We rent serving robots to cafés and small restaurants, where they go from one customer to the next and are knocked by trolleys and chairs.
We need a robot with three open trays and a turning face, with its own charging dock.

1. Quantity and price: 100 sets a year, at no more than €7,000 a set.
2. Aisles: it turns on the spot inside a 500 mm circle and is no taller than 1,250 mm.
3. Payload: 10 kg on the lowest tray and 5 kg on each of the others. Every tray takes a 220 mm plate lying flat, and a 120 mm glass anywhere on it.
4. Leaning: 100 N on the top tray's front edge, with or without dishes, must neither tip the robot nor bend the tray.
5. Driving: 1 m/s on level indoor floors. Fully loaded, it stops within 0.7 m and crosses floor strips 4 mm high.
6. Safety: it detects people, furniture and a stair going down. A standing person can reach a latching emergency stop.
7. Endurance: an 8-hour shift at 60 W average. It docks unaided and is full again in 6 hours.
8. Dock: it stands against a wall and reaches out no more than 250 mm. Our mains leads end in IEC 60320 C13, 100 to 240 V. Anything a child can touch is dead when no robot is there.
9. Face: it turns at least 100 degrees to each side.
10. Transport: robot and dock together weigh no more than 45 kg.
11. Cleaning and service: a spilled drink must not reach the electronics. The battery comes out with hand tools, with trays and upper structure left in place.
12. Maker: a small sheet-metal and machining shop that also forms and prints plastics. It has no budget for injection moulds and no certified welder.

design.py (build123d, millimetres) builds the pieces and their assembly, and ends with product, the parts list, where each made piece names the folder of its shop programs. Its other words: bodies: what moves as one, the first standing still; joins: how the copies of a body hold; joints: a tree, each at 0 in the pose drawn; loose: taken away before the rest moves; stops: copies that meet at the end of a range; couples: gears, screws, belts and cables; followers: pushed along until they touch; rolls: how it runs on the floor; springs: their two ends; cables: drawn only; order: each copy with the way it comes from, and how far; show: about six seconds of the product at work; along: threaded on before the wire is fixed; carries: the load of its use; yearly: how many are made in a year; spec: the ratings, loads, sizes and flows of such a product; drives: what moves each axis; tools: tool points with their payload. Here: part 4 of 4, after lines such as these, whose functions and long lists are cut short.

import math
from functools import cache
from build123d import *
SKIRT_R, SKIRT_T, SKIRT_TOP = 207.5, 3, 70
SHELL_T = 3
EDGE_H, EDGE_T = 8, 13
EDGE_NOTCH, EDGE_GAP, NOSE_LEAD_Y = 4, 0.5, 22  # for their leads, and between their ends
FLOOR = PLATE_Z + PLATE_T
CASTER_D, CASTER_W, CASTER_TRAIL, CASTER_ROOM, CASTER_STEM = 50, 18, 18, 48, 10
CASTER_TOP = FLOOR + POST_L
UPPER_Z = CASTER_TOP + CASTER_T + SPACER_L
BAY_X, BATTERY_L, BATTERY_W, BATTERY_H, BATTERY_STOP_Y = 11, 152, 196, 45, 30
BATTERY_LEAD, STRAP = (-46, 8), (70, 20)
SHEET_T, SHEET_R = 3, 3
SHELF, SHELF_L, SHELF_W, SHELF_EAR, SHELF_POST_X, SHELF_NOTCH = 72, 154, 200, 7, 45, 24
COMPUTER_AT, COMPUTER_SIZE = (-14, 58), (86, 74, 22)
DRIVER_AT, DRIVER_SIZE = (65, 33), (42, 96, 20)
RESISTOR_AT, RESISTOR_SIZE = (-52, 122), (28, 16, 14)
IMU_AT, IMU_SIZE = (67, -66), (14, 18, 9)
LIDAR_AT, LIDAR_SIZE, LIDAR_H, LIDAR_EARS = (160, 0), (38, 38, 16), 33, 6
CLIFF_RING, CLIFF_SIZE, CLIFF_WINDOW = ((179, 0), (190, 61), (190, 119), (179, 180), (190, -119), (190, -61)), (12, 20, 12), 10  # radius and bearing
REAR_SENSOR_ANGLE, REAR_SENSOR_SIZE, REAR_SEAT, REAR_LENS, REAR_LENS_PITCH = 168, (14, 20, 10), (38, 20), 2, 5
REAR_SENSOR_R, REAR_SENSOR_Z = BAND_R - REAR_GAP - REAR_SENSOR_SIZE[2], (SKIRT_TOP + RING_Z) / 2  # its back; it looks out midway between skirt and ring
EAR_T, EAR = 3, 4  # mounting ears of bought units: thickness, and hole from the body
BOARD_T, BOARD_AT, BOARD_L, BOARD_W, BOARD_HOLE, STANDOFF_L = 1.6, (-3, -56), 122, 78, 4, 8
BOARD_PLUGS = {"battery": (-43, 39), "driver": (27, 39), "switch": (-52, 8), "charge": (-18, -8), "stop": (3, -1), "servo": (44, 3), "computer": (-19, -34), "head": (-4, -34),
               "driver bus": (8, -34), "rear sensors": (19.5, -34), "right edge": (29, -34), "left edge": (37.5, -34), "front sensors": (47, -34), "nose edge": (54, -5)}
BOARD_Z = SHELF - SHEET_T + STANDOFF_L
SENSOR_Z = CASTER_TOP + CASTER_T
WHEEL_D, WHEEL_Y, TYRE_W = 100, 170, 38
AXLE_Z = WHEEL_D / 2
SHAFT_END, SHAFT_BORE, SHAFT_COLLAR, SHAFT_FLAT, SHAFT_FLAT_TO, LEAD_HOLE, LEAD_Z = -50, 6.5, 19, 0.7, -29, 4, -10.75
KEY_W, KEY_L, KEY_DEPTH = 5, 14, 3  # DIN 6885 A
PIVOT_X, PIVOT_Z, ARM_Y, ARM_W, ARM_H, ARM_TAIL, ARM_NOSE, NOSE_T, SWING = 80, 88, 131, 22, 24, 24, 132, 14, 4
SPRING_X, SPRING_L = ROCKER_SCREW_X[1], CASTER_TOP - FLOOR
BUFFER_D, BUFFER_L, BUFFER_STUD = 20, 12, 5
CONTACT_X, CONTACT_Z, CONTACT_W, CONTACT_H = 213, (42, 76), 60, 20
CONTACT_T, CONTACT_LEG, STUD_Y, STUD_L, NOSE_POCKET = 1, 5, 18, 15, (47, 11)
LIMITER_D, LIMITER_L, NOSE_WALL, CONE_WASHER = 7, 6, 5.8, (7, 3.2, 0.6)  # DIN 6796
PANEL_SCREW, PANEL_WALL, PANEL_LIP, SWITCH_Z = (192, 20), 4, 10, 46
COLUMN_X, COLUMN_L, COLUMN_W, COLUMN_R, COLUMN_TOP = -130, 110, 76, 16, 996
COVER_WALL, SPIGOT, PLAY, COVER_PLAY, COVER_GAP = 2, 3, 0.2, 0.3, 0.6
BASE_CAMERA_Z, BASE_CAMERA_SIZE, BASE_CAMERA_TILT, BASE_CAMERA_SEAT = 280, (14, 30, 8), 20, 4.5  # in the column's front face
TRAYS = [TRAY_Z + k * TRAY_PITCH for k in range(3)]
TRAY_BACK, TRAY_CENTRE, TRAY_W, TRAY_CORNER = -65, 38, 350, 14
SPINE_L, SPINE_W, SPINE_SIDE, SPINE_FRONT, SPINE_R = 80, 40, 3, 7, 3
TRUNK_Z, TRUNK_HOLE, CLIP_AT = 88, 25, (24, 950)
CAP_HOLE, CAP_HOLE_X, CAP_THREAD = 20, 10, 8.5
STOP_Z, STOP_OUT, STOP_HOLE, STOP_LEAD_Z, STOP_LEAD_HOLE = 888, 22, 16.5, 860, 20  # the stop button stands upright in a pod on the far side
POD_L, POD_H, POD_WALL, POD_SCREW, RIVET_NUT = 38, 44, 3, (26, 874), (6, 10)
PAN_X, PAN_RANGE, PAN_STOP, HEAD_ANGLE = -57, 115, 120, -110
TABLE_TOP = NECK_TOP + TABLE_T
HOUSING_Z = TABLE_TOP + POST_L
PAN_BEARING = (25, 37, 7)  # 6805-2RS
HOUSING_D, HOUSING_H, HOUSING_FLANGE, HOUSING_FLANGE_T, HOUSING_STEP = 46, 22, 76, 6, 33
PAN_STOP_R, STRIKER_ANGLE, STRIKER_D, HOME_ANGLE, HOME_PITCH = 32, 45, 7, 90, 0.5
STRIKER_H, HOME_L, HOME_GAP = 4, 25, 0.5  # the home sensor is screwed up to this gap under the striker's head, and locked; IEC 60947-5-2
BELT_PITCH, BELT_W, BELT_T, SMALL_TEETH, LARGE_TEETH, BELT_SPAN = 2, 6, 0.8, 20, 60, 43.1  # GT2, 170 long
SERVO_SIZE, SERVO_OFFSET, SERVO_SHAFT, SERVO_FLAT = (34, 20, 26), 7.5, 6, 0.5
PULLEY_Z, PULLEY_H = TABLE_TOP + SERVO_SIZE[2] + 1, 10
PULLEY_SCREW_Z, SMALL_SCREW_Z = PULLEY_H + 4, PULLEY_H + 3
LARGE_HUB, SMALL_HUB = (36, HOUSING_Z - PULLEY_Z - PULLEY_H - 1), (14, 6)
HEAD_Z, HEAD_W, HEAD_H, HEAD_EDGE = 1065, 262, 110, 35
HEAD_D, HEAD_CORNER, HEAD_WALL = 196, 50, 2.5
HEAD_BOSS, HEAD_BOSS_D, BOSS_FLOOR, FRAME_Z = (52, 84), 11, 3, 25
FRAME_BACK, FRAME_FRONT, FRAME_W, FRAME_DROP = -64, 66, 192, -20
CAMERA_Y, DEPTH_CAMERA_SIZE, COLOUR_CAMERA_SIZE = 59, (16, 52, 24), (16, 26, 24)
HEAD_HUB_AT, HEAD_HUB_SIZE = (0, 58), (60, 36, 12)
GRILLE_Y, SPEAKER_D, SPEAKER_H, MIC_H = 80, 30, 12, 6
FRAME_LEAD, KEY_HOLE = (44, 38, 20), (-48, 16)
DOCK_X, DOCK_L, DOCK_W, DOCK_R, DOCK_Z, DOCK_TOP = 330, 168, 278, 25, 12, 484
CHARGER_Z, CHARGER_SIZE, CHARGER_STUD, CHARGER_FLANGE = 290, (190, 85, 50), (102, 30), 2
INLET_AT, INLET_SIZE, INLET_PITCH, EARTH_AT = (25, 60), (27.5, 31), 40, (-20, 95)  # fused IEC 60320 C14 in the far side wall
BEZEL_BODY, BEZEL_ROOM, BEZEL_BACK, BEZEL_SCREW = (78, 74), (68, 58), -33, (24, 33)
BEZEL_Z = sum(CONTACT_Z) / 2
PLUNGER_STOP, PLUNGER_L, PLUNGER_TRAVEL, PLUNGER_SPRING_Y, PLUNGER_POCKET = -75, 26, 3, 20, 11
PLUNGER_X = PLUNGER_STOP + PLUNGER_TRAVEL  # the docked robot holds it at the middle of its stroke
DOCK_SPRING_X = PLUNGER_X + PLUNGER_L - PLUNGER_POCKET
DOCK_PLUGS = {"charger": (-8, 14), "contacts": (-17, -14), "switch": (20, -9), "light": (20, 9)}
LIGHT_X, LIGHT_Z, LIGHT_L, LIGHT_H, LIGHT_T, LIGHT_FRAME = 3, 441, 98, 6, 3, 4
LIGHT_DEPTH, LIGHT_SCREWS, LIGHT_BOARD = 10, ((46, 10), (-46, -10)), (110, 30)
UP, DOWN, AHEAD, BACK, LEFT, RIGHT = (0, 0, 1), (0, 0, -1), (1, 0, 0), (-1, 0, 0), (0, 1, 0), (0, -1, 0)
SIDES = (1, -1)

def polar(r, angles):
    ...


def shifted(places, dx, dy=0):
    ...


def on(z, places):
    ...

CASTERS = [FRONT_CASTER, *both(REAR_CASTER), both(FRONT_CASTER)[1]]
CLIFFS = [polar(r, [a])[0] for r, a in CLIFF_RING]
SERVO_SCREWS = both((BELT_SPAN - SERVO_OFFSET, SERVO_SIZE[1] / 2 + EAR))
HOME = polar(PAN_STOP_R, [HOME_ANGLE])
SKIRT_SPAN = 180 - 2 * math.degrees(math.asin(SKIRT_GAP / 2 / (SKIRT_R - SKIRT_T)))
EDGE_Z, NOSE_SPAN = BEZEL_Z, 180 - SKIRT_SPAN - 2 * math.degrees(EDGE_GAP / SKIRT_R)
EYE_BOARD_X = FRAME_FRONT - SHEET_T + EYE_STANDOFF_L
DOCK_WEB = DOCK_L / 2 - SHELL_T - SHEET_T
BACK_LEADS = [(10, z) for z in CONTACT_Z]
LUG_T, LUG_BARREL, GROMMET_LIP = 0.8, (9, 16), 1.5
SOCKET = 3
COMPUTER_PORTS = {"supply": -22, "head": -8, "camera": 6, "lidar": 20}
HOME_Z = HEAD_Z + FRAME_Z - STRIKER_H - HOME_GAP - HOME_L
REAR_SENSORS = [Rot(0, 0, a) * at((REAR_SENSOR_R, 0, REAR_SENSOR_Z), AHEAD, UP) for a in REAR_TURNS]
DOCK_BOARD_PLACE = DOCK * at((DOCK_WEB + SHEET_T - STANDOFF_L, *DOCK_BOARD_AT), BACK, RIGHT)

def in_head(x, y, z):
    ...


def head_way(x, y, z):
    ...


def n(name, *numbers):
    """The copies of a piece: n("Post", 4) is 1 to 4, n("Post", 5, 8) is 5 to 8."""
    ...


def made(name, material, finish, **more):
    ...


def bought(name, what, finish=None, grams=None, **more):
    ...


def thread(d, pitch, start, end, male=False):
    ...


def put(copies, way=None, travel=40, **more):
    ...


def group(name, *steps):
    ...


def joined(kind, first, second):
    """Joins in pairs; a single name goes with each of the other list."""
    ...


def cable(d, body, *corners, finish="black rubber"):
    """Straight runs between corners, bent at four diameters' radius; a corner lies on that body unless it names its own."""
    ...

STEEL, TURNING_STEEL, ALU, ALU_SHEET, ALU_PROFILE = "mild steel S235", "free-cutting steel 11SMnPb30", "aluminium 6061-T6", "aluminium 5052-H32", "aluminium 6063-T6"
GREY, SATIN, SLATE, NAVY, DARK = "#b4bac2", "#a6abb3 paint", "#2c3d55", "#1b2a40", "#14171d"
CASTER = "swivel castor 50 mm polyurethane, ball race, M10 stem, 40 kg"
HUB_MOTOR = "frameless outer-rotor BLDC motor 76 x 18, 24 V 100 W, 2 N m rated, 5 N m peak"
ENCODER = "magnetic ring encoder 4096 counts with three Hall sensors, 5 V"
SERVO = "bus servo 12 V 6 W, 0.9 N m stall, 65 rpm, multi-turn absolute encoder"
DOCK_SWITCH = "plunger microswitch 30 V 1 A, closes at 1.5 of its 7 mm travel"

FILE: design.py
PIECES = {k: v for piece in [
    made("Bottom plate", STEEL, "zinc steel"), made("Upper plate", STEEL, "zinc steel"), made("Post", TURNING_STEEL, "zinc steel"), made("Spacer", TURNING_STEEL, "zinc steel"),
    made("Caster plate", STEEL, "zinc steel"), made("Rocker plate", STEEL, "zinc steel"), made("Sensor plate", STEEL, "zinc steel"),
    made("Shelf", STEEL, "zinc steel"), made("Shelf post", TURNING_STEEL, "zinc steel"), made("Battery pad", "foam", "black foam"),
    made("Motor shaft", "steel C45", "blackened steel"), made("Wheel hub", ALU, "aluminium"), made("Hub cover", ALU, "aluminium"), made("Tyre", "rubber NR", "black rubber"),
    made("Swing arm", ALU, "aluminium"), made("Pivot block", ALU, "aluminium"), made("Pivot pin", "stainless steel 303", "stainless steel"),
    made("Axle spacer", TURNING_STEEL, "zinc steel"), made("Wheel spring", "spring steel", "zinc steel"), made("Stop post", TURNING_STEEL, "zinc steel"), made("Crush sleeve", TURNING_STEEL, "zinc steel"),
    made("Power board", "FR4", "green plastic"), made("Spine", ALU_PROFILE, "aluminium"), made("Column shoe", STEEL, "zinc steel"),
    made("Skirt", "ABS", f"{DARK} plastic"), made("Skirt lug", "PA12", "dark grey plastic"), made("Contact block", "PA12", f"{DARK} plastic"), made("Switch panel", "PA12", f"{DARK} plastic"),
    made("Contact", "brass C260", "nickel"), made("Band", "PC", f"{SLATE} plastic"), made("Base ring", "ABS", f"{GREY} plastic"), made("Deck", "ABS", f"{NAVY} plastic"),
    made("Sensor seat", "PA12", "black plastic"), made("Sensor gasket", "foam", "black foam"), made("Dock board", "FR4", "green plastic"),
    made("Hatch gasket", "foam", "black foam"), made("Foot seal", "foam", "black foam"), made("Camera holder", "PA12", SATIN), made("Stop pod", "PA12", "yellow plastic"),
    made("Column foot", "PA12", SATIN), made("Lower cover", ALU_PROFILE, SATIN), made("Middle cover", ALU_PROFILE, SATIN), made("Top cover", ALU_PROFILE, SATIN),
    made("Collar", ALU, f"{GREY} paint"), made("Tray bracket", ALU, SATIN), made("Tray stiffener", ALU_SHEET, "aluminium"),
    made("Tray pan", "ABS", f"{GREY} plastic"), made("Tray", "ABS", f"{GREY} plastic"), made("Tray mat", "silicone", f"{NAVY} rubber"),
    made("Column cap", ALU, SATIN), made("Neck", ALU, SATIN), made("Neck plate", ALU, "aluminium"), made("Bearing housing", ALU, "aluminium"), made("Spindle", ALU, "aluminium"),
    made("Head frame", ALU_SHEET, "aluminium"), made("Eye board", "FR4", "green plastic"), made("Lower shell", "PA12", f"{GREY} paint"), made("Upper shell", "PA12", f"{GREY} paint"),
    made("Visor", "PC", "#101820 plastic"), made("Eye bezel", "PA12", "black plastic"), made("Eye ring", "acrylic", "white plastic"), made("Eye core", "acrylic", "#2a8cf0 plastic"),
    made("Dock base", STEEL, "zinc steel"), made("Dock frame", STEEL, "zinc steel"), made("Dock body", "ABS V0", f"{SLATE} plastic"), made("Dock cap", "ABS V0", "#9fb0c4 plastic"),
    made("Dock bezel", "PA12", f"{DARK} plastic"), made("Dock plunger", "PA12", "light grey plastic"), made("Bezel back", "PA12", "dark grey plastic"), made("Dock spring", "stainless steel 304", "stainless steel"),
    made("Bezel seat", "PA12", "dark grey plastic"), made("Inlet bracket", STEEL, "zinc steel"), made("Light frame", "PA12", "black plastic"), made("Light bar", "acrylic", "#35d060 plastic"), made("Light board", "FR4", "green plastic"),
    bought("Caster stem", CASTER, "zinc steel", 45, **thread(CASTER_STEM, 1.5, [0, 0, 18], [0, 0, 0], True)), bought("Caster fork", CASTER, "zinc steel", 70), bought("Caster wheel", CASTER, "dark grey rubber", 40),
    bought("Stator", HUB_MOTOR, "copper", 400), bought("Magnet ring", HUB_MOTOR, "steel", 135),
    bought("Encoder board", ENCODER, "green plastic", 8), bought("Code ring", ENCODER, "black plastic", 10),
    *(bought(f"{where} bearing {ring} ring", f"BEARING {size}") for where, size in (("Wheel", 6001), ("Pan", 6805)) for ring in ("inner", "outer")),
    bought("Wave washer", "wave spring washer for ball bearings 12.2 x 17, 1.6 high, 40 N at 1", "blackened steel", 0.3, material="spring steel"),
    bought("Buffer", f"cylindrical rubber buffer {BUFFER_D} x {BUFFER_L} with M5 stud", "black rubber", 7, material="rubber NR", **thread(5, 0.8, [0, 0, 0], [0, 0, -BUFFER_STUD], True)),
    bought("Pivot bush", "flanged polymer plain bush 10 x 12 x 10", "dark grey plastic", 1, material="acetal (POM)"),
    bought("Battery", "lithium-ion battery pack 7S5P 25.9 V 25 Ah with protection board, thermistor, 20 A fuse, XT60 lead and pull strap", "#2a70c8 plastic", 3100),
    bought("Computer", "embedded computer 12 V 15 W with heat sink, fan, Wi-Fi, CAN and USB 3", "black paint", 260),
    bought("Motor driver", "two-channel BLDC servo driver 24 V, 2 x 15 A peak, CAN, XT60 lead, logic fed from 12 V or its bus, stop input with current-limited braking, brake chopper, "
           "windings shorted at rest", "black paint", 160),
    bought("Brake resistor", "aluminium-housed wirewound resistor 15 ohm 25 W", "aluminium", 14),
    bought("Inertial unit", "six-axis inertial sensor 5 V 0.2 W", "black plastic", 6), bought("Lidar", "360 degree lidar sensor 5 V 1 W, 12 m", "black plastic", 47),
    bought("Base camera", "time-of-flight depth camera 5 V 1.5 W, USB, 70 x 50 degrees, 4 m", "black plastic", 6),
    bought("Cliff sensor", "time-of-flight cliff sensor 5 V 0.2 W, 100 Hz, serial bus with loop-through plug", "black plastic", 5),
    bought("Rear sensor", "multi-zone time-of-flight range sensor 5 V 0.2 W, 60 x 60 degrees, 2 m, serial bus with loop-through plug", "black plastic", 6),
    *(bought(name, f"self-adhesive pressure-sensitive safety edge {EDGE_T} x {EDGE_H}, {math.radians(span) * SKIRT_R:.0f} long, switching at 2 mm, 24 V 10 mA, 8.2 kilohm end resistor",
             "black rubber", grams, material="rubber EPDM") for name, span, grams in (("Bumper strip", SKIRT_SPAN, 50), ("Nose strip", NOSE_SPAN, 7))),
    bought("Contact sleeve", f"knurled brass compression limiter {LIMITER_D} x {CONE_WASHER[1]} x {LIMITER_L}", "brass", 1.5, material="brass C360"),
    bought("Contact terminal", "crimp ring terminal M3, 1.5 mm2", "tin", 0.5, material="copper"),
    bought("Contact washer", "conical spring washer DIN 6796 3", "zinc steel", 0.15, material="spring steel"),
    bought("Rivet nut", "blind rivet nut M4 with reduced head", "zinc steel", 1, **thread(4, 0.7, [0, 0, 0], [0, 0, RIVET_NUT[1]])),
    bought("Main switch", "SWITCH rocker", "black plastic"),
    bought("Stop button", "latching emergency stop button 16 mm, short body, two NC contacts 30 V 3 A", "red plastic", 15, **thread(16, 1, [0, 0, 0], [0, 0, -8], True)),
    bought("Stop button ring", "lock ring M16 x 1", "black plastic", 1, **thread(16, 1, [0, 0, 0], [0, 0, 4])),
    bought("Servo", SERVO, "black plastic", 22, threads=[thread(3, 0.5, [x - BELT_SPAN, y, 0], [x - BELT_SPAN, y, EAR_T])["threads"][0] for x, y in SERVO_SCREWS]),
    bought("Servo output", SERVO, "steel", 3),
    bought("Small pulley", "GT2 timing pulley 20 teeth, bore 6", "aluminium", 5, **thread(3, 0.5, [SMALL_HUB[0] / 2, 0, SMALL_SCREW_Z], [SERVO_SHAFT / 2, 0, SMALL_SCREW_Z])),
    bought("Large pulley", "GT2 timing pulley 60 teeth, bore 25", "aluminium", 28, **thread(4, 0.7, [LARGE_HUB[0] / 2, 0, PULLEY_SCREW_Z], [PAN_BEARING[0] / 2, 0, PULLEY_SCREW_Z])),
    bought("Belt", "GT2 timing belt 170 x 6", "black rubber", 2, material="rubber CR"),
    bought("Home sensor", f"inductive sensor M5 x 0.5, {HOME_L} long, 0.8 mm range, NPN open collector, 12 V 0.1 W", "stainless steel", 4, **thread(5, HOME_PITCH, [0, 0, 0], [0, 0, HOME_L], True)),
    bought("Depth camera", "stereo depth camera 5 V 2 W, USB 3", "black plastic", 45), bought("Colour camera", "wide-angle colour camera 5 V 1 W, USB", "black plastic", 15),
    bought("Head hub", "USB 3 hub with 5 V converter, sound card and 3 W amplifier, 12 V", "black plastic", 30), bought("Microphone array", "four-microphone array 5 V 0.3 W, USB", "black plastic", 6),
    bought("Speaker", "speaker 30 mm 4 ohm 3 W", "black plastic", 14),
    bought("Charger", "enclosed lithium charger 100-240 V 160 W, 29.4 V 5 A, with current limit and thermal cut-out", "aluminium", 850),
    bought("Mains inlet", "mains inlet IEC 60320 C14 250 V with 4 A fuse", "black plastic", 14),
    bought("Dock switch", DOCK_SWITCH, "black plastic", 4), bought("Dock switch button", DOCK_SWITCH, "red plastic", 1),
    bought("Earth lock washer", "toothed lock washer DIN 6797 A 4.3", "zinc steel", 0.2), bought("Earth lug", "crimp ring terminal M4, 1.5 mm2", "tin", 0.6, material="copper"),
    *(bought(f"{where} grommet", f"grommet for a {d} mm hole in {wall} mm", "black rubber", 1, material="rubber EPDM")
      for where, d, wall in (("Spine", STOP_LEAD_HOLE, SPINE_SIDE), ("Trunk", TRUNK_HOLE, SPINE_FRONT), ("Cover", STOP_LEAD_HOLE, COVER_WALL), ("Frame", FRAME_LEAD[2], SHEET_T))),
    bought("Shaft grommet", "sleeve grommet 5 x 6.5", "black rubber", 0.5, material="rubber EPDM"), bought("Trunk clip", "self-adhesive tie mount with a releasable cable tie", "black plastic", 1, material="PA6"),
    bought("Stator key", f"parallel key DIN 6885 A {KEY_W} x {KEY_W} x {KEY_L}", "steel", 2.5),
    bought("Dock foot", "FOOT 20x8"), bought("Pin clip", "DIN6799 8"),
    *(bought(name, what) for what, names in {
        "ISO7380 M3x6": ["Board screw", "Shelf screw", "Camera screw", "Head hub screw", "Eye board screw", "Pan screw", "Dock screw", "Dock board screw"],
        "ISO7380 M3x8": ["Servo screw", "Cliff screw", "Resistor screw"], "ISO7380 M3x10": ["Hub screw", "Inlet screw"], "ISO7380 M3x20": ["Holder screw"], "ISO7380 M4x10": ["Spindle screw"],
        "ISO7380 M4x12": ["Pod screw"], "ISO7380 M4x20": ["Cartridge screw"], "ISO4762 M6x16": ["Rocker screw"], "ISO10642 M5x12": ["Block screw"],
        "ISO7380 M5x10": ["Dock frame screw"], "ISO7380 M5x12": ["Seat screw", "Shelf post screw"], "ISO7380 M5x16": ["End post screw", "Stop post screw"],
        "ISO4762 M3x6": ["Sensor screw"], "ISO4762 M3x10": ["Shell screw"], "ISO4762 M4x10": ["Striker"], "ISO4762 M4x25": ["Neck screw"],
        "ISO4762 M5x16": ["Housing screw"], "ISO4762 M5x22": ["Clamp screw"], "ISO4762 M6x55": ["Shoe bolt"], "ISO10642 M3x6": ["Tray screw"], "ISO10642 M3x8": ["Ring screw"],
        "ISO10642 M4x10": ["Upper shoe screw"], "ISO10642 M4x12": ["Lower shoe screw"], "ISO10642 M4x16": ["Skirt screw"], "ISO10642 M5x16": ["Pan post screw", "Plate screw"],
        "ISO10642 M5x50": ["Spacer screw"], "ISO10642 M6x25": ["Cap screw", "Spine screw"], "ISO10642 M6x35": ["Bracket bolt"],
        "ISO4026 M3x4": ["Servo set screw"], "ISO4026 M4x6": ["Pulley set screw"], "ISO4026 M5x8": ["Shaft set screw"], "TAPPING 2.9x9.5": ["Bezel screw", "Light screw", "Rear sensor screw"],
        "ISO4032 M4": ["Frame nut", "Earth nut"], "ISO4035 M5x0.5": ["Home sensor nut"], "ISO10511 M3": ["Contact nut"], "ISO10511 M4": ["Striker nut"], "ISO7040 M6": ["Shoe nut"],
        "ISO7040 M10": ["Caster nut"], "INSERT M3x5": ["Shell insert"], "INSERT M4x6": ["Skirt insert", "Bezel insert"], "STANDOFF M3x8": ["Board standoff", "Dock standoff"],
        "STANDOFF M3x12": ["Eye standoff"], f"STUD M3x{STUD_L}": ["Contact stud"], "STUD M4x10": ["Frame stud", "Earth stud"], "MAGNET 12x3": ["Deck magnet"]}.items() for name in names),
] for k, v in piece.items()}

HANDS = [(1, "left", 1), (2, "right", -1)]
CORNERS = list(enumerate(("front left", "rear left", "rear right", "front right"), 1))

HEAD_COPIES = ["Spindle-1", "Large pulley-1", "Pulley set screw-1", *n("Pan bearing inner ring", 2), "Head frame-1", *n("Spindle screw", 4), "Striker-1", "Depth camera-1", "Colour camera-1",
               *n("Camera screw", 4), "Head hub-1", *n("Head hub screw", 2), *n("Eye standoff", 2), "Eye board-1", *n("Eye board screw", 2), "Lower shell-1", "Upper shell-1",
               *n("Shell insert", 4), *n("Shell screw", 4), "Speaker-1", *n("Visor", 2), "Eye bezel-1", "Eye ring-1", "Eye core-1", "Microphone array-1", "Striker nut-1", *n("Frame grommet", 4)]
PLUNGER_COPIES = ["Dock plunger-1", *n("Contact", 3, 4), *n("Contact terminal", 3, 4), *(c for part in ("stud", "sleeve", "washer", "nut") for c in n(f"Contact {part}", 5, 8))]
DOCK_COPIES = ["Dock base-1", *n("Dock foot", 8), "Dock frame-1", *n("Dock frame screw", 6), "Charger-1", *n("Frame stud", 4), *n("Frame nut", 4), "Dock body-1", "Dock cap-1",
               *n("Dock screw", 6), "Mains inlet-1", *n("Inlet screw", 2), "Dock bezel-1", "Bezel back-1", *n("Dock spring", 2), *n("Bezel screw", 4), "Dock switch-1",
               "Light frame-1", "Light bar-1", "Light board-1", *n("Light screw", 2), "Earth stud-1", "Earth lock washer-1", "Earth lug-1", "Earth nut-1",
               "Inlet bracket-1", "Bezel seat-1", *n("Bezel insert", 2), *n("Cartridge screw", 2), "Dock board-1", *n("Dock standoff", 4), *n("Dock board screw", 4)]
FRONT = (1, 4)  # the front casters' numbers
ROCKER_COPIES = ["Rocker plate-1", *(f"Caster {part}-{k}" for part in ("stem", "nut") for k in FRONT), *n("Rocker screw", 4), *n("Pivot bush", 4), *n("Wheel bearing inner ring", 4),
                 *(c for name in ("Swing arm", "Motor shaft", "Stator", "Encoder board", "Clamp screw", "Shaft set screw", "Stator key", "Shaft grommet", "Wave washer", "Axle spacer") for c in n(name, 2))]


def caster_copies(k):
    return [f"Caster {part}-{k}" for part in ("stem", "fork", "wheel")]


def drive_steps(k, name, side):
    """A hub motor on its swing arm, built on the bench."""
    out, inward = (0, side, 0), (0, -side, 0)
    rings = lambda j: [f"Wheel bearing inner ring-{j}", f"Wheel bearing outer ring-{j}"]
    return [group(f"{name} stator", put(f"Motor shaft-{k}"), put(f"Stator key-{k}", UP, 10), put(f"Stator-{k}", out), put(f"Encoder board-{k}", inward, 50), put(f"Wave washer-{k}", out, 15)),
            group(f"{name} cover", put(f"Hub cover-{k}"), put(f"Code ring-{k}", out, 15), put(rings(2 * k - 1), out, 15)),
            group(f"{name} arm", put(f"Swing arm-{k}"), put(f"Pivot bush-{2 * k - 1}", LEFT, 15), put(f"Pivot bush-{2 * k}", RIGHT, 15)),
            group(f"{name} drive", put(f"Wheel hub-{k}"), put(f"Tyre-{k}", out, 50), put(rings(2 * k), inward, 50), put(f"Magnet ring-{k}", inward), put(f"@{name} stator", inward, 50),
                  put(f"@{name} cover", inward, 45), put(n("Hub screw", 6 * k - 5, 6 * k), inward, 15), put(f"Axle spacer-{k}", inward, 35), put(f"@{name} arm", inward, 30),
                  put(f"Shaft set screw-{k}", UP, 15), put(f"Clamp screw-{k}", UP, 30), put(f"Shaft grommet-{k}", inward, 12))]


def caster_steps(k, name, side):
    return [group(f"{name} rear caster", put(f"Caster plate-{k}"), put(caster_copies(k + 1), DOWN, 30), put(f"Caster nut-{k + 1}", UP, 25)),
            put(f"@{name} rear caster", path=[[0, 0, 5], [0, 14 * side, 0], [0, 0, 110]])]


def contact_steps(k):
    way = BACK if k > 2 else AHEAD
    return group(f"contact {k}", put(f"Contact-{k}"), put(n("Contact stud", 2 * k - 1, 2 * k), way, 20))


def clamp_steps(first, way, travel):
    """Terminals, washers and nuts on the studs of two strips."""
    return [put(n("Contact terminal", first, first + 1), way, travel), *(put(n(f"Contact {part}", 2 * first - 1, 2 * first + 2), way, travel) for part in ("washer", "nut"))]


def rear_sensor_steps(k, name, side):
    out, inward = ([round(way * v, 5) for v in (*polar(1, [side * REAR_SENSOR_ANGLE])[0], 0)] for way in SIDES)
    return group(f"{name} rear sensor", put(f"Sensor seat-{k}"), put(f"Rear sensor-{k}", inward, 15), put(n("Rear sensor screw", 2 * k - 1, 2 * k), inward, 15),
                 put(f"Sensor gasket-{k}", out, 5)), put(f"@{name} rear sensor", inward, 15)


def tray_steps(k):
    return [group(f"tray frame {k}", put(f"Tray stiffener-{k}"), put(f"Tray pan-{k}", DOWN), put(n("Pan screw", 2 * k - 1, 2 * k), DOWN, 15)),
            put(f"@tray frame {k}", UP, 60), put(n("Seat screw", 4 * k - 3, 4 * k), UP), put(f"Tray-{k}", UP, 50), put(n("Tray screw", 6 * k - 5, 6 * k), UP, 20), put(f"Tray mat-{k}", UP, 20)]


def storey_steps(k):
    return [put(f"Collar-{k}", UP, 700), put(f"Tray bracket-{k}", AHEAD), put(n("Bracket bolt", 2 * k - 1, 2 * k), AHEAD, 45), *tray_steps(k)]


FACE, TRIP = head_way(1, 0, 0), 600
REAR_GROUPS, REAR_PUTS = zip(*(rear_sensor_steps(*hand) for hand in HANDS))
ORDER = [
    put("Bottom plate-1"), put(n("Post", 8) + n("Pivot block", 2) + n("Stop post", 6) + n("Shelf post", 4), UP, 20), put(n("Plate screw", 22), DOWN, 20),
    put(n("Cliff sensor", 6) + n("Buffer", 2) + ["Brake resistor-1"], UP, 60), put(n("Cliff screw", 12) + n("Resistor screw", 2), UP, 20),
    *drive_steps(*HANDS[0]), *drive_steps(*HANDS[1]),
    # The rocker's screws are tightened with a 10 mm bar through all four bushes, which lines them up.
    group("rocker", put("Rocker plate-1"), *(put(caster_copies(k), DOWN, 30) for k in FRONT), put([f"Caster nut-{k}" for k in FRONT], UP, 25),
          put("@left drive", UP, 25), put("@right drive", UP, 25), put(n("Rocker screw", 4), DOWN, 25)),
    put(n("Wheel spring", 2), UP, 40), put("@rocker", UP, 110), put("Pivot pin-1", RIGHT, 55), put("Pivot pin-2", LEFT, 55), put(n("Pin clip", 2), UP, 30),
    group("mast", put("Spine-1"), put("Trunk grommet-1", AHEAD, 15), put("Trunk clip-1", UP, 100), put(n("Crush sleeve", 4), LEFT, 50),
          put("Column shoe-1", LEFT), put("Column shoe-2", RIGHT), put(n("Shoe bolt", 4), LEFT, 65), put(n("Shoe nut", 4), RIGHT, 20)),
    put("@mast", UP, 90), put(n("Spine screw", 4) + n("Lower shoe screw", 4), DOWN, 25),
    *caster_steps(*HANDS[0]), *caster_steps(*HANDS[1]), put(n("End post screw", 2), UP),
    group("sensors", put("Sensor plate-1"), put("Lidar-1", UP), put(n("Sensor screw", 2), UP)), put("@sensors", UP),
    group("upper plate", put("Upper plate-1"), put(n("Buffer", 3, 4), DOWN, 20)),
    put(n("Spacer", 6), UP), put("@upper plate", UP, 900), put(n("Spacer screw", 6) + n("Block screw", 4) + n("Upper shoe screw", 4), UP, 60),
    contact_steps(1), contact_steps(2),
    group("contact block", put("Contact block-1"), put(["Skirt insert-9", "Skirt insert-12"], DOWN, 25), put(n("Contact sleeve", 4), AHEAD, 10),
          put(["@contact 1"], AHEAD, 20), put(["@contact 2"], AHEAD, 20), *clamp_steps(1, BACK, 30), put("Nose strip-1", AHEAD, 15)),
    put("@contact block", AHEAD),
    group("switch panel", put("Switch panel-1"), put(n("Skirt insert", 10, 11), DOWN, 25), put("Main switch-1", BACK, 30)), put("@switch panel", BACK, 50),
    *(step for k, name, side in HANDS for step in (
        group(f"{name} skirt", put(f"Skirt-{k}"), put(n("Skirt lug", 4 * k - 3, 4 * k), UP, 60), put(n("Skirt insert", 4 * k - 3, 4 * k), DOWN, 25), put(f"Bumper strip-{k}", (0, side, 0), 30)),
        put(f"@{name} skirt", (0, side, 0), 200))),
    put(n("Skirt screw", 12), DOWN, 20), *REAR_GROUPS, group("ring", put("Base ring-1"), put("Band-1", DOWN, 35), *REAR_PUTS),
    # The rear sensors are plugged with the ring held just over its place.
    put("@ring", UP, 930), put(n("Ring screw", 4), UP, 20), put("Lower cover-1", UP, 900),
    # Battery and electronics go in through the hatch, the way that they come out for service.
    put("Battery-1", UP, 110),
    group("shelf", put("Shelf-1"), put(n("Board standoff", 4) + n("Battery pad", 2), DOWN, 15), put(["Power board-1", "Computer-1", "Motor driver-1", "Inertial unit-1"], UP, 50),
          put(n("Board screw", 4) + n("Shelf screw", 6), UP, 50)),
    put("@shelf", UP, 110), put(n("Shelf post screw", 4), UP, 60), put("Hatch gasket-1", UP, 15),
    group("lid", put("Deck-1"), put(n("Deck magnet", 4), DOWN, 10)), put("@lid", path=[[0, 0, 10], [300, 0, 0]]),
    group("column foot", put("Column foot-1"), put("Foot seal-1", DOWN, 40)), put("@column foot", UP, 900),
    group("base camera", put("Camera holder-1"), put("Base camera-1", (math.cos(math.radians(BASE_CAMERA_TILT)), 0, -math.sin(math.radians(BASE_CAMERA_TILT))), 20)),
    put("@base camera", AHEAD, 35), put(n("Holder screw", 2), AHEAD, 30),
    *storey_steps(1), put("Middle cover-1", UP, 600), *storey_steps(2), put("Middle cover-2", UP, 400), *storey_steps(3),
    group("top cover", put("Top cover-1"), put(n("Rivet nut", 2) + ["Cover grommet-1"], LEFT, 15)),
    group("stop pod", put("Stop pod-1"), put("Stop button-1", UP, 25), put("Stop button ring-1", path=[[0, 0, -14], [0, -40, 0]])),
    put("Spine grommet-1", LEFT, 15), put("@top cover", UP, 170), put("@stop pod", LEFT, 15), put(n("Pod screw", 2), LEFT, 20), put("Column cap-1", UP, 20), put(n("Cap screw", 4), UP),
    group("pan bearing", put("Bearing housing-1"), put(n("Stop post", 7, 8) + ["Home sensor-1"], UP), put(n("Stop post screw", 2), DOWN, 20), put("Home sensor nut-1", UP, 25),
          put(["Pan bearing inner ring-1", "Pan bearing outer ring-1"], DOWN, 15),
          put(["Pan bearing inner ring-2", "Pan bearing outer ring-2"], UP, 15), put("Spindle-1", UP, 55), put("Large pulley-1", DOWN, 25), put("Pulley set screw-1", FACE, 30)),
    group("head frame", put("Head frame-1"), put(n("Eye standoff", 2), head_way(-1, 0, 0), 15), put("Striker-1", DOWN, 15), put("Striker nut-1", UP, 15), put(n("Frame grommet", 4), UP, 15),
          put(["Depth camera-1", "Colour camera-1", "Eye board-1"], FACE, 20),
          put(n("Camera screw", 4) + n("Eye board screw", 2), FACE), put("Head hub-1", UP, 20), put(n("Head hub screw", 2), UP, 20)),
    group("eye", put("Eye bezel-1"), put(["Eye ring-1", "Eye core-1"], FACE, 15)),
    group("lower shell", put("Lower shell-1"), put(["Speaker-1", "Microphone array-1"], UP, 90), put("@eye", FACE, 30), put(n("Visor", 2), UP, 30)),
    group("upper shell", put("Upper shell-1"), put(n("Shell insert", 4), DOWN)),
    group("neck plate", put("Neck plate-1"), put(n("Post", 9, 12), UP, 20), put(n("Pan post screw", 4), DOWN, 25), put(["Servo-1", "Servo output-1"], UP, 60), put(n("Servo screw", 2), DOWN, 15),
          put("Small pulley-1", UP, 25), put("Servo set screw-1", AHEAD, 15)),
    put("Neck-1", UP), put("@neck plate", UP, 20), put(n("Neck screw", 4), UP, 60), put("@pan bearing", UP, 40),
    put("Belt-1", in_place="wound"),  # the closed belt is slipped over both pulleys with the servo slid in, then tensioned in the slots
    put(n("Housing screw", 4), UP), put("@lower shell", UP, 100), put("@head frame", UP, 60), put(n("Spindle screw", 4), UP, 20), put("@upper shell", UP, 60),
    put(n("Shell screw", 3), DOWN, 100), put("Shell screw-4", path=[[0, 0, -87.5], [0, -100, 0]]),  # for the last one the head is turned clear of the column
    contact_steps(3), contact_steps(4),
    group("plunger", put("Dock plunger-1"), put(n("Contact sleeve", 5, 8), BACK, 10), put("@contact 3", BACK, 20), put("@contact 4", BACK, 20), *clamp_steps(3, AHEAD, 70)),
    group("bezel back", put("Bezel back-1"), put(["Dock switch-1", "Dock switch button-1"], BACK, 30)),
    group("cartridge", put("Dock bezel-1"), put(n("Bezel insert", 2), DOWN, 15),
          put("@plunger", AHEAD, 80), put(n("Dock spring", 2), AHEAD), put("@bezel back", AHEAD, 25), put(n("Bezel screw", 4), AHEAD, 20)),
    group("light", put("Light frame-1"), put("Light bar-1", RIGHT, 10), put("Light board-1", LEFT, 10), put(n("Light screw", 2), LEFT, 15)),
    group("dock hood", put("Dock body-1"), put("@light", path=[[0, 15, 0], [0, 0, 70]]), put("Dock cap-1", UP, 20)),
    group("dock frame", put("Dock frame-1"), put(n("Frame stud", 4) + ["Earth stud-1"] + n("Dock standoff", 4), AHEAD, 20),
          *(put(f"Earth {name}-1", BACK, 15) for name in ("lock washer", "lug", "nut"))),
    # The light's lead is long enough to be plugged with the hood held over the frame; the inlet's and the cartridge's are drawn out through their windows.
    group("dock", put("Dock base-1"), put(n("Dock foot", 4), DOWN, 15), put("@dock frame", UP, 20), put(["Inlet bracket-1", "Bezel seat-1"], UP, 20), put(n("Dock frame screw", 6), UP, 20),
          put(["Charger-1", "Dock board-1"], BACK, 70), put(n("Frame nut", 4) + n("Dock board screw", 4), BACK, 70),
          put("@dock hood", UP, 480), put(n("Dock screw", 6) + n("Dock foot", 5, 8), AHEAD, 20),
          put("Mains inlet-1", LEFT, 30), put(n("Inlet screw", 2), LEFT, 20), put("@cartridge", BACK, 70), put(n("Cartridge screw", 2), DOWN, 30)),
    put("@dock", AHEAD, 60),
]

# Supply rails
#   25.9 V, 14 A peak: battery (own fuse and protection) > XT60 > 15 A fuse > two stop relays in series > XT60 and two 2.5 mm2 leads > motor driver > each hub motor
#     (5 A rated, 12 A peak in its phases)
#   12 V, 1 A: a converter behind both stop relays > head servo
#   25.9 V, 2 A: battery > 3 A fuse > main switch > the other two converters, and through the stop button both relays' coils
#   12 V, 3 A: converter on the power board > computer, the driver's logic, home sensor, and by a lead of its own in the trunk the head hub
#   5 V, 1 A: converter on the power board > its controller, the cliff sensors and the rear sensors; lidar, inertial unit and base camera hang on the computer's USB ports
#   5 V, 2 A in the head: head hub > both cameras, the microphones and the eye board; its amplifier drives the speaker
#   29.4 V, 5 A: the dock's charger (mains, fused inlet, earthed frame) > the dock board's relay > contacts > ideal diode (controller and MOSFET) > 15 A fuse > battery
# Docking: 12 kilohms across the ideal diode show the battery's voltage on the robot's strips, with 2.5 mA at most. The dock's relay closes, and its light comes on, only while the plunger
# presses the dock switch and 14 V or more of the right polarity stand on the pads; metal across them gives none, and a short drops the relay. The switch carries only the coil's
# and the light's 30 mA. The driver holds the wheels on charge.
# Signals: CAN joins computer, power board and driver, with a TVS array at each of the board's two bus plugs. Each motor cable holds three phases and the encoder's cores. The servo's cable has five cores: its 12 V, ground and
# serial bus, and 12 V and signal of the home sensor, whose lead joins it at the servo's plug. Cliff and rear sensors hang on one serial bus, in two chains tied along the skirt.
# Plugs on the power board differ in family or number of pins, unless they can be swapped without harm.
# Stop: each contact of the button lies in one relay's coil circuit, so it cuts wheels and head without the controller, which also drops the relays when a bumper strip is pressed.
# A third, small relay puts the precharge resistor across the second one for half a second at the start. Its coil hangs on the button's second contact too, so nothing passes a stop if one
# relay welds; the controller reads the driver's rail at each step of the start, and so finds a welded contact.
# Braking: the button's second contact also reaches the driver's stop input. On that, on the controller's word, or when its supply or CAN is lost, the driver brakes at 1 m/s2 with
# 3 A (1.2 N m) a wheel at most, into the brake resistor, and shorts the windings only under 0.15 m/s. These 48 N stop the loaded robot from 1 m/s in 0.55 m at a friction of 0.3;
# its rear casters lift at 99 N, or at 75 N with the dishes 30 mm forward and 50 mm high.
# There is no parking brake: stopped or switched off, the shorted windings let the robot creep, and it can be pushed slowly.
# Drops and obstacles: the base camera sees the floor from 0.3 m ahead of the casters to 4 m. The lidar sees 113 degrees to each side through the band, the rear sensors the way back and its floor.
# The robot creeps at 0.1 m/s beside what these see, and then stops within the bumper strips' travel. The ring of six cliff sensors is the last guard; reversing is limited to 0.2 m/s, a 22 mm stop.
PLUG_Z, EDGE_PLUG_Z, RUN_Z, RIM_Z = BOARD_Z + BOARD_T + 7, BOARD_Z + BOARD_T + 4.5, UPPER_Z - 4, CASTER_D - 2
RISE_X, HOLE_X, PORT_Z, CLIFF_TOP = COLUMN_X + CLIP_AT[0], COLUMN_X + CAP_HOLE_X, SHELF + 12, FLOOR + CLIFF_SIZE[2]
HUB_Z, BUS_Z, SERVO_PLUG_X = FRAME_Z + SHEET_T + 8, TABLE_TOP + 7, PAN_X + BELT_SPAN - SERVO_OFFSET - SERVO_SIZE[0] / 2
PLUG = {name: (BOARD_AT[0] + x, BOARD_AT[1] + y) for name, (x, y) in BOARD_PLUGS.items()}
PORT_X, PORT_Y = {name: COMPUTER_AT[0] + x for name, x in COMPUTER_PORTS.items()}, COMPUTER_AT[1] - COMPUTER_SIZE[1] / 2 - SOCKET
POLES_APART = ((3.6, "red rubber"), (-3.6, "black rubber"))  # an XT60's leads
PAIR = ((1.2, "red rubber"), (-1.2, "black rubber"))  # two leads side by side


def from_plug(name, aside=0.0, higher=0.0):
    return [(PLUG[name][0] + aside, PLUG[name][1], z) for z in (PLUG_Z, RUN_Z + higher)]


def from_port(name, y):
    return [(PORT_X[name], PORT_Y, PORT_Z), (PORT_X[name], y, PORT_Z)]


def cliff_plug(k, end):
    """Up from one of a cliff sensor's two plugs."""
    ((x, y),) = shifted(polar(5 * end, [CLIFF_RING[k][1] + 90]), *CLIFFS[k])
    return [(x, y, CLIFF_TOP), (x, y, RIM_Z)]


def along_skirt(first, last, bearings):
    """From one cliff sensor to the next, counter-clockwise."""
    return cable(2, "frame", *cliff_plug(first, 1), *on(RIM_Z, polar(SKIRT_R - 9, bearings)), *cliff_plug(last, -1)[::-1])


def trunk(dx, y, dz):
    """Through the trunk's grommet, up the spine, through the tie and the cap, and forward in the neck."""
    return [(-78, y, TRUNK_Z + dz), (RISE_X + dx, y, TRUNK_Z + dz), (RISE_X + dx, y, 140), (COLUMN_X + dx, y, 220), (COLUMN_X + dx, y, 880), (RISE_X + dx, y, CLIP_AT[1] - 15),
            (RISE_X + dx, y, CLIP_AT[1] + 10), (HOLE_X + dx - 2, y, COLUMN_TOP - 14), (HOLE_X + dx + 5, y, COLUMN_TOP + 4 - dx)]


def rear_plug(k, end):
    """Inward from one of a rear sensor's two plugs: the outer (1) or the inner (-1)."""
    return [tuple((REAR_SENSORS[k] * Pos(0, SIDES[k] * end * 5, -back)).position) for back in (0, 12)]


def edge_leads(name, higher, *corners):
    """Both leads of a bumper strip, side by side; the last corner lies on the strip's back."""
    *run, (x, y, z) = [*from_plug(name, higher=higher), *corners]
    return [cable(1.2, "frame", *([v + e / 2 for v in p] for p in run), (x, y, z + e / 2), finish=finish) for e, finish in PAIR]


def dock_plug(name, aside, x):
    """From a plug on the dock board, straight out to that x."""
    spot = (DOCK_BOARD_PLACE * Pos(DOCK_PLUGS[name][0] + aside, DOCK_PLUGS[name][1], PLUG_Z - BOARD_Z)).position
    return [(spot.X - DOCK_X, spot.Y, spot.Z), (x, spot.Y, spot.Z)]


def head_cable(d, *corners, **more):
    return cable(d, "head", *(in_head(*p) for p in corners), **more)


def dock_cable(d, *corners, carried=0, **more):
    """The plunger carries that many of its last corners."""
    points = [(DOCK_X + x, y, z) for x, y, z in corners]
    return cable(d, "dock", *(("dock plunger", p) if k >= len(points) - carried else p for k, p in enumerate(points)), **more)


CHARGER_END, MOTOR_X, MOTOR_Y = CHARGER_Z - CHARGER_SIZE[0] / 2, DRIVER_AT[0] + 12, SHELF_W / 2 + 3
TERMINAL_BACK, TERMINAL_Y, LEAD_RUN_Z = CONTACT_T + LIMITER_L + 2, STUD_Y - LUG_BARREL[1], CONTACT_Z[1] + 3  # where a lead leaves its ring terminal, and its height beside the lidar
EDGE_LEADS = polar(SKIRT_R, [side * (90 + SKIRT_SPAN / 2 - math.degrees(EDGE_NOTCH / 2 / SKIRT_R)) for side in SIDES])
CABLES = [
    *(cable(3.2, "frame", (BATTERY_LEAD[0] + e, BATTERY_LEAD[1], FLOOR + BATTERY_H + 2), (BATTERY_LEAD[0] + e, BATTERY_LEAD[1], EDGE_PLUG_Z),
            (PLUG["battery"][0] + e, PLUG["battery"][1] - 10, EDGE_PLUG_Z), finish=finish) for e, finish in POLES_APART),
    *(cable(3.2, "frame", (PLUG["driver"][0] - e, PLUG["driver"][1] - 4, EDGE_PLUG_Z), (PLUG["driver"][0] - e, 14 + e, EDGE_PLUG_Z),
            (DRIVER_AT[0] - DRIVER_SIZE[0] / 2, 14 + e, EDGE_PLUG_Z), finish=finish) for e, finish in POLES_APART),
    *(cable(5, "frame", (MOTOR_X, DRIVER_AT[1] + side * (DRIVER_SIZE[1] / 2 + SOCKET), PORT_Z), (MOTOR_X, side * MOTOR_Y, PORT_Z), (0, side * MOTOR_Y, PORT_Z + 4),
            ("rocker", (0, side * MOTOR_Y, AXLE_Z)), ("rocker", (0, side * (WHEEL_Y + LEAD_Z), AXLE_Z))) for side in SIDES),
    *(cable(1.8, "frame", (DRIVER_AT[0] - DRIVER_SIZE[0] / 2, 74, SHELF + 7 + e), (35, 74, SHELF + 7 + e), (35, 112, SHELF + 7 + e), (RESISTOR_AT[0] - 8 * e, 112, SHELF + 7 + e),
            (RESISTOR_AT[0] - 8 * e, RESISTOR_AT[1], AXLE_Z), (RESISTOR_AT[0] - 8 * e, RESISTOR_AT[1], FLOOR + RESISTOR_SIZE[2])) for e, _ in PAIR),
    *(cable(2.4, "frame", *from_plug("switch", 1.5 * e, 1 + e), (-80, -54, RUN_Z - 2 + e), (-110, -54, RUN_Z - 4 + e), (-160, -46, RUN_Z - 8 + e), (-180 - e, -24, RUN_Z - 8 + e),
            (-180 - e, -24, SWITCH_Z + 14), (-187 - e, -20, SWITCH_Z), (-187 - e, -4, SWITCH_Z), finish=finish) for e, finish in PAIR),
    cable(2.5, "frame", *from_plug("charge", -4, 5), (70, -40, RUN_Z + 5), (92, -36, RUN_Z), (120, -32, LEAD_RUN_Z), (175, -32, LEAD_RUN_Z), (CONTACT_X - TERMINAL_BACK, -4, CONTACT_Z[1]),
          (CONTACT_X - TERMINAL_BACK, TERMINAL_Y, CONTACT_Z[1]), finish="red rubber"),
    cable(2.5, "frame", *from_plug("charge", 4, 5), (70, -44, RUN_Z + 5), (92, -40, RUN_Z), (120, -36, LEAD_RUN_Z), (176, -36, LEAD_RUN_Z), (192, -23, LEAD_RUN_Z - 4), (192, -23, CONTACT_Z[0] + 4),
          (CONTACT_X - TERMINAL_BACK, -4, CONTACT_Z[0]), (CONTACT_X - TERMINAL_BACK, TERMINAL_Y, CONTACT_Z[0])),
    *edge_leads("nose edge", 2, (86, -20, RUN_Z + 2), (98, 26, RUN_Z + 2), (120, 32, LEAD_RUN_Z), (178, 32, LEAD_RUN_Z), (192, NOSE_LEAD_Y, LEAD_RUN_Z - 3),
                (192, NOSE_LEAD_Y, EDGE_Z), (math.sqrt(SKIRT_R ** 2 - NOSE_LEAD_Y ** 2), NOSE_LEAD_Y, EDGE_Z)),
    cable(3, "frame", *from_plug("computer", higher=2), (PORT_X["supply"], -22, RUN_Z + 2), *from_port("supply", 0)[::-1]),
    cable(2, "frame", *from_plug("driver bus"), (DRIVER_AT[0] - 12, -62, RUN_Z), (DRIVER_AT[0] - 12, -42, SHELF + 14), (DRIVER_AT[0] - 12, DRIVER_AT[1] - DRIVER_SIZE[1] / 2 - SOCKET, SHELF + 14)),
    cable(2, "frame", *from_plug("front sensors"), (92, -98, RUN_Z - 2), (92, -98, RIM_Z), (104, -112, RIM_Z), (102, -152, RIM_Z), *cliff_plug(5, -1)[::-1]),
    along_skirt(5, 0, (-50, -35, -20)), along_skirt(0, 1, (20, 35, 50)),
    cable(2, "frame", *from_plug("rear sensors", higher=-2), (-56, -98, RUN_Z - 2), (-74, -110, RUN_Z - 4), (-76, -148, RIM_Z + 4), *cliff_plug(4, 1)[::-1]),
    along_skirt(3, 4, (200, 215, 230)), along_skirt(2, 3, (130, 145, 160)),
    cable(2, "frame", cliff_plug(2, -1)[0], (*cliff_plug(2, -1)[0][:2], RUN_Z - 4), (-125, 145, RUN_Z - 4), (-165, 80, RUN_Z - 8), *rear_plug(0, 1)[::-1]),
    cable(2, "frame", *rear_plug(0, -1), (-174, 20, REAR_SENSOR_Z), (-174, -20, REAR_SENSOR_Z), *rear_plug(1, -1)[::-1]),
    *edge_leads("right edge", 1, (0, -84, RUN_Z + 1), (-100, -58, RUN_Z + 1), (-165, -48, RUN_Z + 1), (-188, -26, RUN_Z), (-188, -33, EDGE_Z), (*EDGE_LEADS[1], EDGE_Z)),
    *edge_leads("left edge", 1, (0, -81, RUN_Z + 1), (-100, -55, RUN_Z + 1), (-163, -45, RUN_Z + 1), (-184, -20, RUN_Z + 1), (-188, 26, RUN_Z), (-188, 33, EDGE_Z), (*EDGE_LEADS[0], EDGE_Z)),
    cable(3, "frame", (LIDAR_AT[0] - LIDAR_SIZE[0] / 2 - SOCKET, 0, SENSOR_Z + 6), (122, 0, SENSOR_Z + 6), (98, 0, RUN_Z - 2), (36, -6, RUN_Z - 2), *from_port("lidar", -6)[::-1]),
    cable(2, "frame", (*IMU_AT, SHELF + IMU_SIZE[2]), (*IMU_AT, RUN_Z + 1), (40, 0, RUN_Z + 1), (40, 44, RUN_Z + 1), (40, 44, PORT_Z), (COMPUTER_AT[0] + COMPUTER_SIZE[0] / 2, 44, PORT_Z)),
    cable(3, "frame", *from_port("camera", -10), (-36, -9, TRUNK_Z + 6), (-78, -6, TRUNK_Z - 1), (RISE_X - 3, -6, TRUNK_Z - 1), (RISE_X - 3, -5, 240), (RISE_X - 3, 0, BASE_CAMERA_Z + 3),
          (COLUMN_X + SPINE_L / 2 + BASE_CAMERA_SEAT, 0, BASE_CAMERA_Z)),
    *(cable(2.4, "frame", *from_plug("stop", 2 * e, 3 + e), (-50, 6, RUN_Z + 3 + e), (-78, 6, TRUNK_Z + 2 + e), (RISE_X - 4 - e, 6, TRUNK_Z + 2 + e), (RISE_X - 4 - e, 6, 140), (COLUMN_X - 8 - e, 6, 220),
            (COLUMN_X - 8 - e, 6, 800), (COLUMN_X - e, 6, STOP_LEAD_Z), (COLUMN_X - e, COLUMN_W / 2 + STOP_OUT, STOP_LEAD_Z), (COLUMN_X - e, COLUMN_W / 2 + STOP_OUT, STOP_Z - 13), finish=finish) for e, finish in PAIR),
    cable(3, "frame", *from_plug("servo", higher=7), (-44, -4, RUN_Z + 7), *trunk(2, -1.6, -3), (PAN_X - 42, -4, COLUMN_TOP + 7), (PAN_X - 26, -4, BUS_Z), (SERVO_PLUG_X, -4, BUS_Z)),
    cable(2, "frame", (PAN_X, HOME[0][1], HOME_Z), (PAN_X, HOME[0][1], BUS_Z), (PAN_X + 6, 5, BUS_Z), (SERVO_PLUG_X, 0, BUS_Z)),
    *(cable(d, "frame", *start, (PAN_X - 30, y, TABLE_TOP + 2), (PAN_X, y, TABLE_TOP + 12), ("head", in_head(x, 0, 50)), ("head", in_head(x, HEAD_HUB_AT[1] - HEAD_HUB_SIZE[1] / 2, HUB_Z)))
      for d, start, y, x in ((4.5, from_port("head", -2) + [(-52, -2, TRUNK_Z + 4)] + trunk(-1.8, 0, 2), 0, 1), (3, from_plug("head", higher=6) + [(-46, 1.6, RUN_Z + 6)] + trunk(2, 1.6, -3), 4, -3.5))),
    head_cable(3, (30, 44, HUB_Z + 2), (46, 42, HUB_Z + 2), (46, 40, 12), (47, CAMERA_Y, 0), (FRAME_FRONT, CAMERA_Y, 0)),
    head_cable(2, (30, 41, HUB_Z), (42, 37, HUB_Z), (42, 36, 10), (52, 0, 0), (EYE_BOARD_X, 0, 0)),
    head_cable(3, (13, 40, HUB_Z), (13, 24, HUB_Z), (44, -14, HUB_Z + 2), (44, -38, HUB_Z + 2), (44, -38, 14), (47, -CAMERA_Y, 0), (FRAME_FRONT, -CAMERA_Y, 0)),
    *(head_cable(1.5, (-22 + e, 40, HUB_Z), (-22 + e, 26, HUB_Z), (-44 + e, -10, HUB_Z), (-44 + e, -38, HUB_Z), (-44 + e, -38, 10), (3 * e, -GRILLE_Y, -15), (3 * e, -GRILLE_Y, HEAD_WALL - HEAD_H / 2 + SPEAKER_H),
                 finish=finish) for e, finish in PAIR),
    head_cable(3, (-30, 43, HUB_Z), (-44, 41, HUB_Z), (-44, 40, 10), (0, GRILLE_Y, -15), (0, GRILLE_Y, HEAD_WALL - HEAD_H / 2 + MIC_H)),
    dock_cable(5, (INLET_AT[0] + 4, DOCK_W / 2 - 20, INLET_AT[1]), (INLET_AT[0] + 4, 60, INLET_AT[1]), (40, 100, 140), (40, 20, 150), (40, 20, CHARGER_END)),
    dock_cable(3, (INLET_AT[0] - 6, DOCK_W / 2 - 20, INLET_AT[1]), (INLET_AT[0] - 6, 50, INLET_AT[1]), (48, 50, EARTH_AT[1]), (DOCK_WEB - 3, 30, EARTH_AT[1]), (DOCK_WEB - 3, EARTH_AT[0] + 16, EARTH_AT[1]),
               finish="#7ab648 rubber"),
    *(dock_cable(2.5, *(lead := dock_plug("charger", aside, 40)), (*lead[1][:2], CHARGER_END), finish=finish) for aside, finish in ((2, "red rubber"), (-2, "black rubber"))),
    *(dock_cable(2.5, *dock_plug("contacts", aside, x), (x, -90, 120), (x, -90, z), (x, y, z), (CONTACT_X - DOCK_X + TERMINAL_BACK, y, z), (CONTACT_X - DOCK_X + TERMINAL_BACK, -TERMINAL_Y, z),
                 carried=2, finish=finish) for aside, x, (y, z), finish in zip((-4, 4), (40, 34), BACK_LEADS, ("black rubber", "red rubber"))),
    *(dock_cable(1.5, *dock_plug("switch", e, 20 + e), (20 + e, -90, 125), (20 + e, -90, BEZEL_Z), (20 + e, 2 * e, BEZEL_Z), (BEZEL_BACK + 18, 2 * e, BEZEL_Z), finish=finish) for e, finish in PAIR),
    dock_cable(2, *dock_plug("light", 0, 45), (45, -70, 175), (45, -70, 410), (25, -75, 410), (25, -75, 170), (LIGHT_X, -80, 170), (LIGHT_X, -80, LIGHT_Z),
               (LIGHT_X, SHELL_T + LIGHT_DEPTH + BOARD_T - DOCK_W / 2, LIGHT_Z)),
]

product = {
    "name": "Tray delivery robot with charging dock",
    "yearly": 100,
    "pieces": PIECES,
    "bodies": {
        "frame": ["Bottom plate-1"],
        "rocker": ROCKER_COPIES,
        **{f"{name} wheel": [f"Wheel hub-{k}", f"Hub cover-{k}", f"Magnet ring-{k}", f"Code ring-{k}", f"Tyre-{k}", *n("Hub screw", 6 * k - 5, 6 * k),
                             *n("Wheel bearing outer ring", 2 * k - 1, 2 * k)] for k, name, _ in HANDS},
        **{f"{name} fork": [f"Caster fork-{k}"] for k, name in CORNERS},
        **{f"{name} roller": [f"Caster wheel-{k}"] for k, name in CORNERS},
        "head": HEAD_COPIES,
        "servo pulley": ["Servo output-1", "Small pulley-1", "Servo set screw-1"],
        "dock": DOCK_COPIES,
        "dock plunger": PLUNGER_COPIES,
        "dock switch button": ["Dock switch button-1"],
    },
    # Screws in tapped metal go in with threadlocker, which is not listed as a join
    "joins": [
        *joined("press", n("Stator", 2), n("Motor shaft", 2)), *joined("glue", n("Encoder board", 2), n("Stator", 2)), *joined("clamp", n("Swing arm", 2), n("Motor shaft", 2)),
        *joined("glue", n("Magnet ring", 2), n("Wheel hub", 2)), *joined("glue", n("Tyre", 2), n("Wheel hub", 2)), *joined("glue", n("Code ring", 2), n("Hub cover", 2)),
        *joined("press", n("Wheel bearing outer ring", 4), ["Hub cover-1", "Wheel hub-1", "Hub cover-2", "Wheel hub-2"]),
        *joined("press", n("Pivot bush", 4), n("Swing arm", 2)),
        *joined("press", n("Shaft grommet", 2), n("Motor shaft", 2)), *joined("glue", "Trunk clip-1", "Spine-1"),
        *joined("glue", n("Battery pad", 2), "Shelf-1"), *joined("press", n("Board standoff", 4), "Shelf-1"), *joined("glue", "Hatch gasket-1", "Upper plate-1"),
        *joined("glue", n("Bumper strip", 2), n("Skirt", 2)), *joined("glue", "Nose strip-1", "Contact block-1"), *joined("glue", "Foot seal-1", "Column foot-1"),
        *joined("glue", "Base camera-1", "Camera holder-1"), *joined("crimp", n("Rivet nut", 2), "Top cover-1"),
        *joined("glue", n("Skirt lug", 8), n("Skirt", 2)), *joined("press", n("Skirt insert", 12), n("Skirt lug", 8) + ["Contact block-1", "Switch panel-1", "Switch panel-1", "Contact block-1"]),
        *joined("press", n("Contact stud", 8), n("Contact", 4)), *joined("snap", "Main switch-1", "Switch panel-1"),
        *joined("press", n("Contact sleeve", 8), ["Contact block-1", "Dock plunger-1"]),
        *joined("glue", n("Sensor seat", 2), "Band-1"), *joined("glue", n("Sensor gasket", 2), n("Rear sensor", 2)),
        *joined("glue", "Band-1", "Base ring-1"), *joined("glue", n("Deck magnet", 4), "Deck-1"), *joined("magnet", n("Deck magnet", 4), "Upper plate-1"),
        *joined("rests", "Column foot-1", "Deck-1"), *joined("rests", n("Tray mat", 3), n("Tray", 3)),
        *joined("press", n("Pan bearing outer ring", 2), "Bearing housing-1"),
        *joined("press", n("Eye standoff", 2), "Head frame-1"), *joined("press", n("Shell insert", 4), "Upper shell-1"),
        *joined("glue", ["Speaker-1", "Microphone array-1", "Eye bezel-1", *n("Visor", 2)], "Lower shell-1"), *joined("glue", ["Eye ring-1", "Eye core-1"], "Eye bezel-1"),
        *joined("glue", n("Dock foot", 4) + ["Bezel seat-1"], "Dock base-1"), *joined("press", n("Bezel insert", 2), "Dock bezel-1"),
        *joined("press", n("Frame stud", 4) + ["Earth stud-1"] + n("Dock standoff", 4), "Dock frame-1"),
        *joined("glue", ["Dock cap-1", "Light frame-1", *n("Dock foot", 5, 8)], "Dock body-1"), *joined("glue", "Light bar-1", "Light frame-1"), *joined("glue", "Dock switch-1", "Bezel back-1"),
    ],

    "joints": [
        # The rocker moves only where the floor is uneven, by 5.6 mm at the tyres and 3 at the casters; a level floor holds it at 0.
        {"name": "suspension", "type": "hinge", "on": "frame", "moves": "rocker", "at": [PIVOT_X, 0, PIVOT_Z], "axis": LEFT, "range": [-SWING, SWING]},
        *({"name": f"{name} wheel", "type": "hinge", "on": "rocker", "moves": f"{name} wheel", "at": [0, side * WHEEL_Y, AXLE_Z], "axis": LEFT} for _, name, side in HANDS),
        *({"name": f"{name} swivel", "type": "hinge", "on": "rocker" if k in FRONT else "frame", "moves": f"{name} fork",
           "at": [*CASTERS[k - 1], CASTER_TOP - 6], "axis": UP} for k, name in CORNERS),
        *({"name": f"{name} roller", "type": "hinge", "on": f"{name} fork", "moves": f"{name} roller", "at": [CASTERS[k - 1][0] - CASTER_TRAIL, CASTERS[k - 1][1], CASTER_D / 2], "axis": LEFT} for k, name in CORNERS),
        {"name": "head pan", "type": "hinge", "on": "frame", "moves": "head", "at": [PAN_X, 0, HOUSING_Z + HOUSING_H / 2], "axis": UP, "range": [-PAN_RANGE - HEAD_ANGLE, PAN_RANGE - HEAD_ANGLE]},
        {"name": "servo", "type": "hinge", "on": "frame", "moves": "servo pulley", "at": [PAN_X + BELT_SPAN, 0, PULLEY_Z], "axis": UP},
        {"name": "dock gap", "type": "slide", "on": "frame", "moves": "dock", "at": [CONTACT_X, 0, BEZEL_Z], "axis": AHEAD, "range": [0, TRIP], "loose": True},
        {"name": "dock plunger", "type": "slide", "on": "dock", "moves": "dock plunger", "at": [DOCK_X + PLUNGER_X, 0, BEZEL_Z], "axis": AHEAD, "range": [-PLUNGER_TRAVEL, PLUNGER_TRAVEL]},
        {"name": "dock switch", "type": "slide", "on": "dock", "moves": "dock switch button", "at": [DOCK_X + BEZEL_BACK, 0, BEZEL_Z], "axis": AHEAD, "range": [-PLUNGER_TRAVEL, PLUNGER_TRAVEL + 1]},
    ],
    "stops": [*({"joint": "suspension", "at": way * SWING, "between": [f"Swing arm-{k}", f"Buffer-{k + first}"]} for k, _, _ in HANDS for way, first in ((1, 2), (-1, 0))),
              {"joint": "dock plunger", "at": -PLUNGER_TRAVEL, "between": ["Dock plunger-1", "Dock bezel-1"]}, {"joint": "dock plunger", "at": PLUNGER_TRAVEL, "between": ["Dock plunger-1", "Bezel back-1"]}],
    "couples": [{"follows": "servo", "drive": "head pan", "between": ["Small pulley-1", "Large pulley-1"], "belt": "Belt-1"}],
    "followers": [{"joint": "dock plunger", "between": ["Contact-3", "Contact-1"], "toward": -1}, {"joint": "dock switch", "between": ["Dock switch button-1", "Dock plunger-1"], "toward": -1}],
    "springs": [*({"copy": f"Wheel spring-{k}", "from": ["rocker", [SPRING_X, side * ARM_Y, CASTER_TOP]], "to": ["frame", [SPRING_X, side * ARM_Y, FLOOR]]} for k, _, side in HANDS),
                *({"copy": f"Dock spring-{k}", "from": ["dock plunger", [DOCK_X + DOCK_SPRING_X, side * PLUNGER_SPRING_Y, BEZEL_Z]], "to": ["dock", [DOCK_X + BEZEL_BACK, side * PLUNGER_SPRING_Y, BEZEL_Z]]} for k, _, side in HANDS)],
    "drives": [*({"joint": f"{name} wheel", "by": [f"Stator-{k}", f"Magnet ring-{k}"], "rated": 2, "peak": 5, "speed": 1140, "brake": False} for k, name, _ in HANDS),
               {"joint": "head pan", "by": ["Servo-1", "Servo output-1"], "rated": 0.5, "peak": 2.4, "speed": 60, "brake": False}],
    "rolls": {"along": AHEAD, "wheels": [*([f"{name} wheel", f"Tyre-{k}"] for k, name, _ in HANDS), *([f"{name} roller", f"Caster wheel-{k}"] for k, name in CORNERS)]},
    "tools": [{"on": f"Tray-{k}", "at": [TRAY_CENTRE + 20, 0, z], "payload_kg": kg} for k, (z, kg) in enumerate(zip(TRAYS, (10, 5, 5)), 1)],
    "carries": [{"on": [f"Tray mat-{k}"], "newtons": newtons} for k, newtons in enumerate((100, 50, 50), 1)],
    "cables": CABLES,
    "order": ORDER,
    "show": [{"light": True, "seconds": 0.5}, {"move": {"roll": -TRIP, "dock gap": TRIP, "head pan": -HEAD_ANGLE}, "seconds": 2}, {"move": {"head pan": 90 - HEAD_ANGLE}, "seconds": 1.5},
             {"move": {"roll": 0, "dock gap": 0, "head pan": 0}, "seconds": 3}],
    "spec": {"grams": 39700, "size": [None, None, HEAD_Z + HEAD_H / 2], "volts": 25.9, "watts": 60, "run_hours": 8,
             "loads": [{"on": "Tray-3", "newtons": 100, "way": DOWN, "at": [TRAY_CENTRE + TRAY_W / 2 - 20, 0, TRAYS[2]]}]},
}
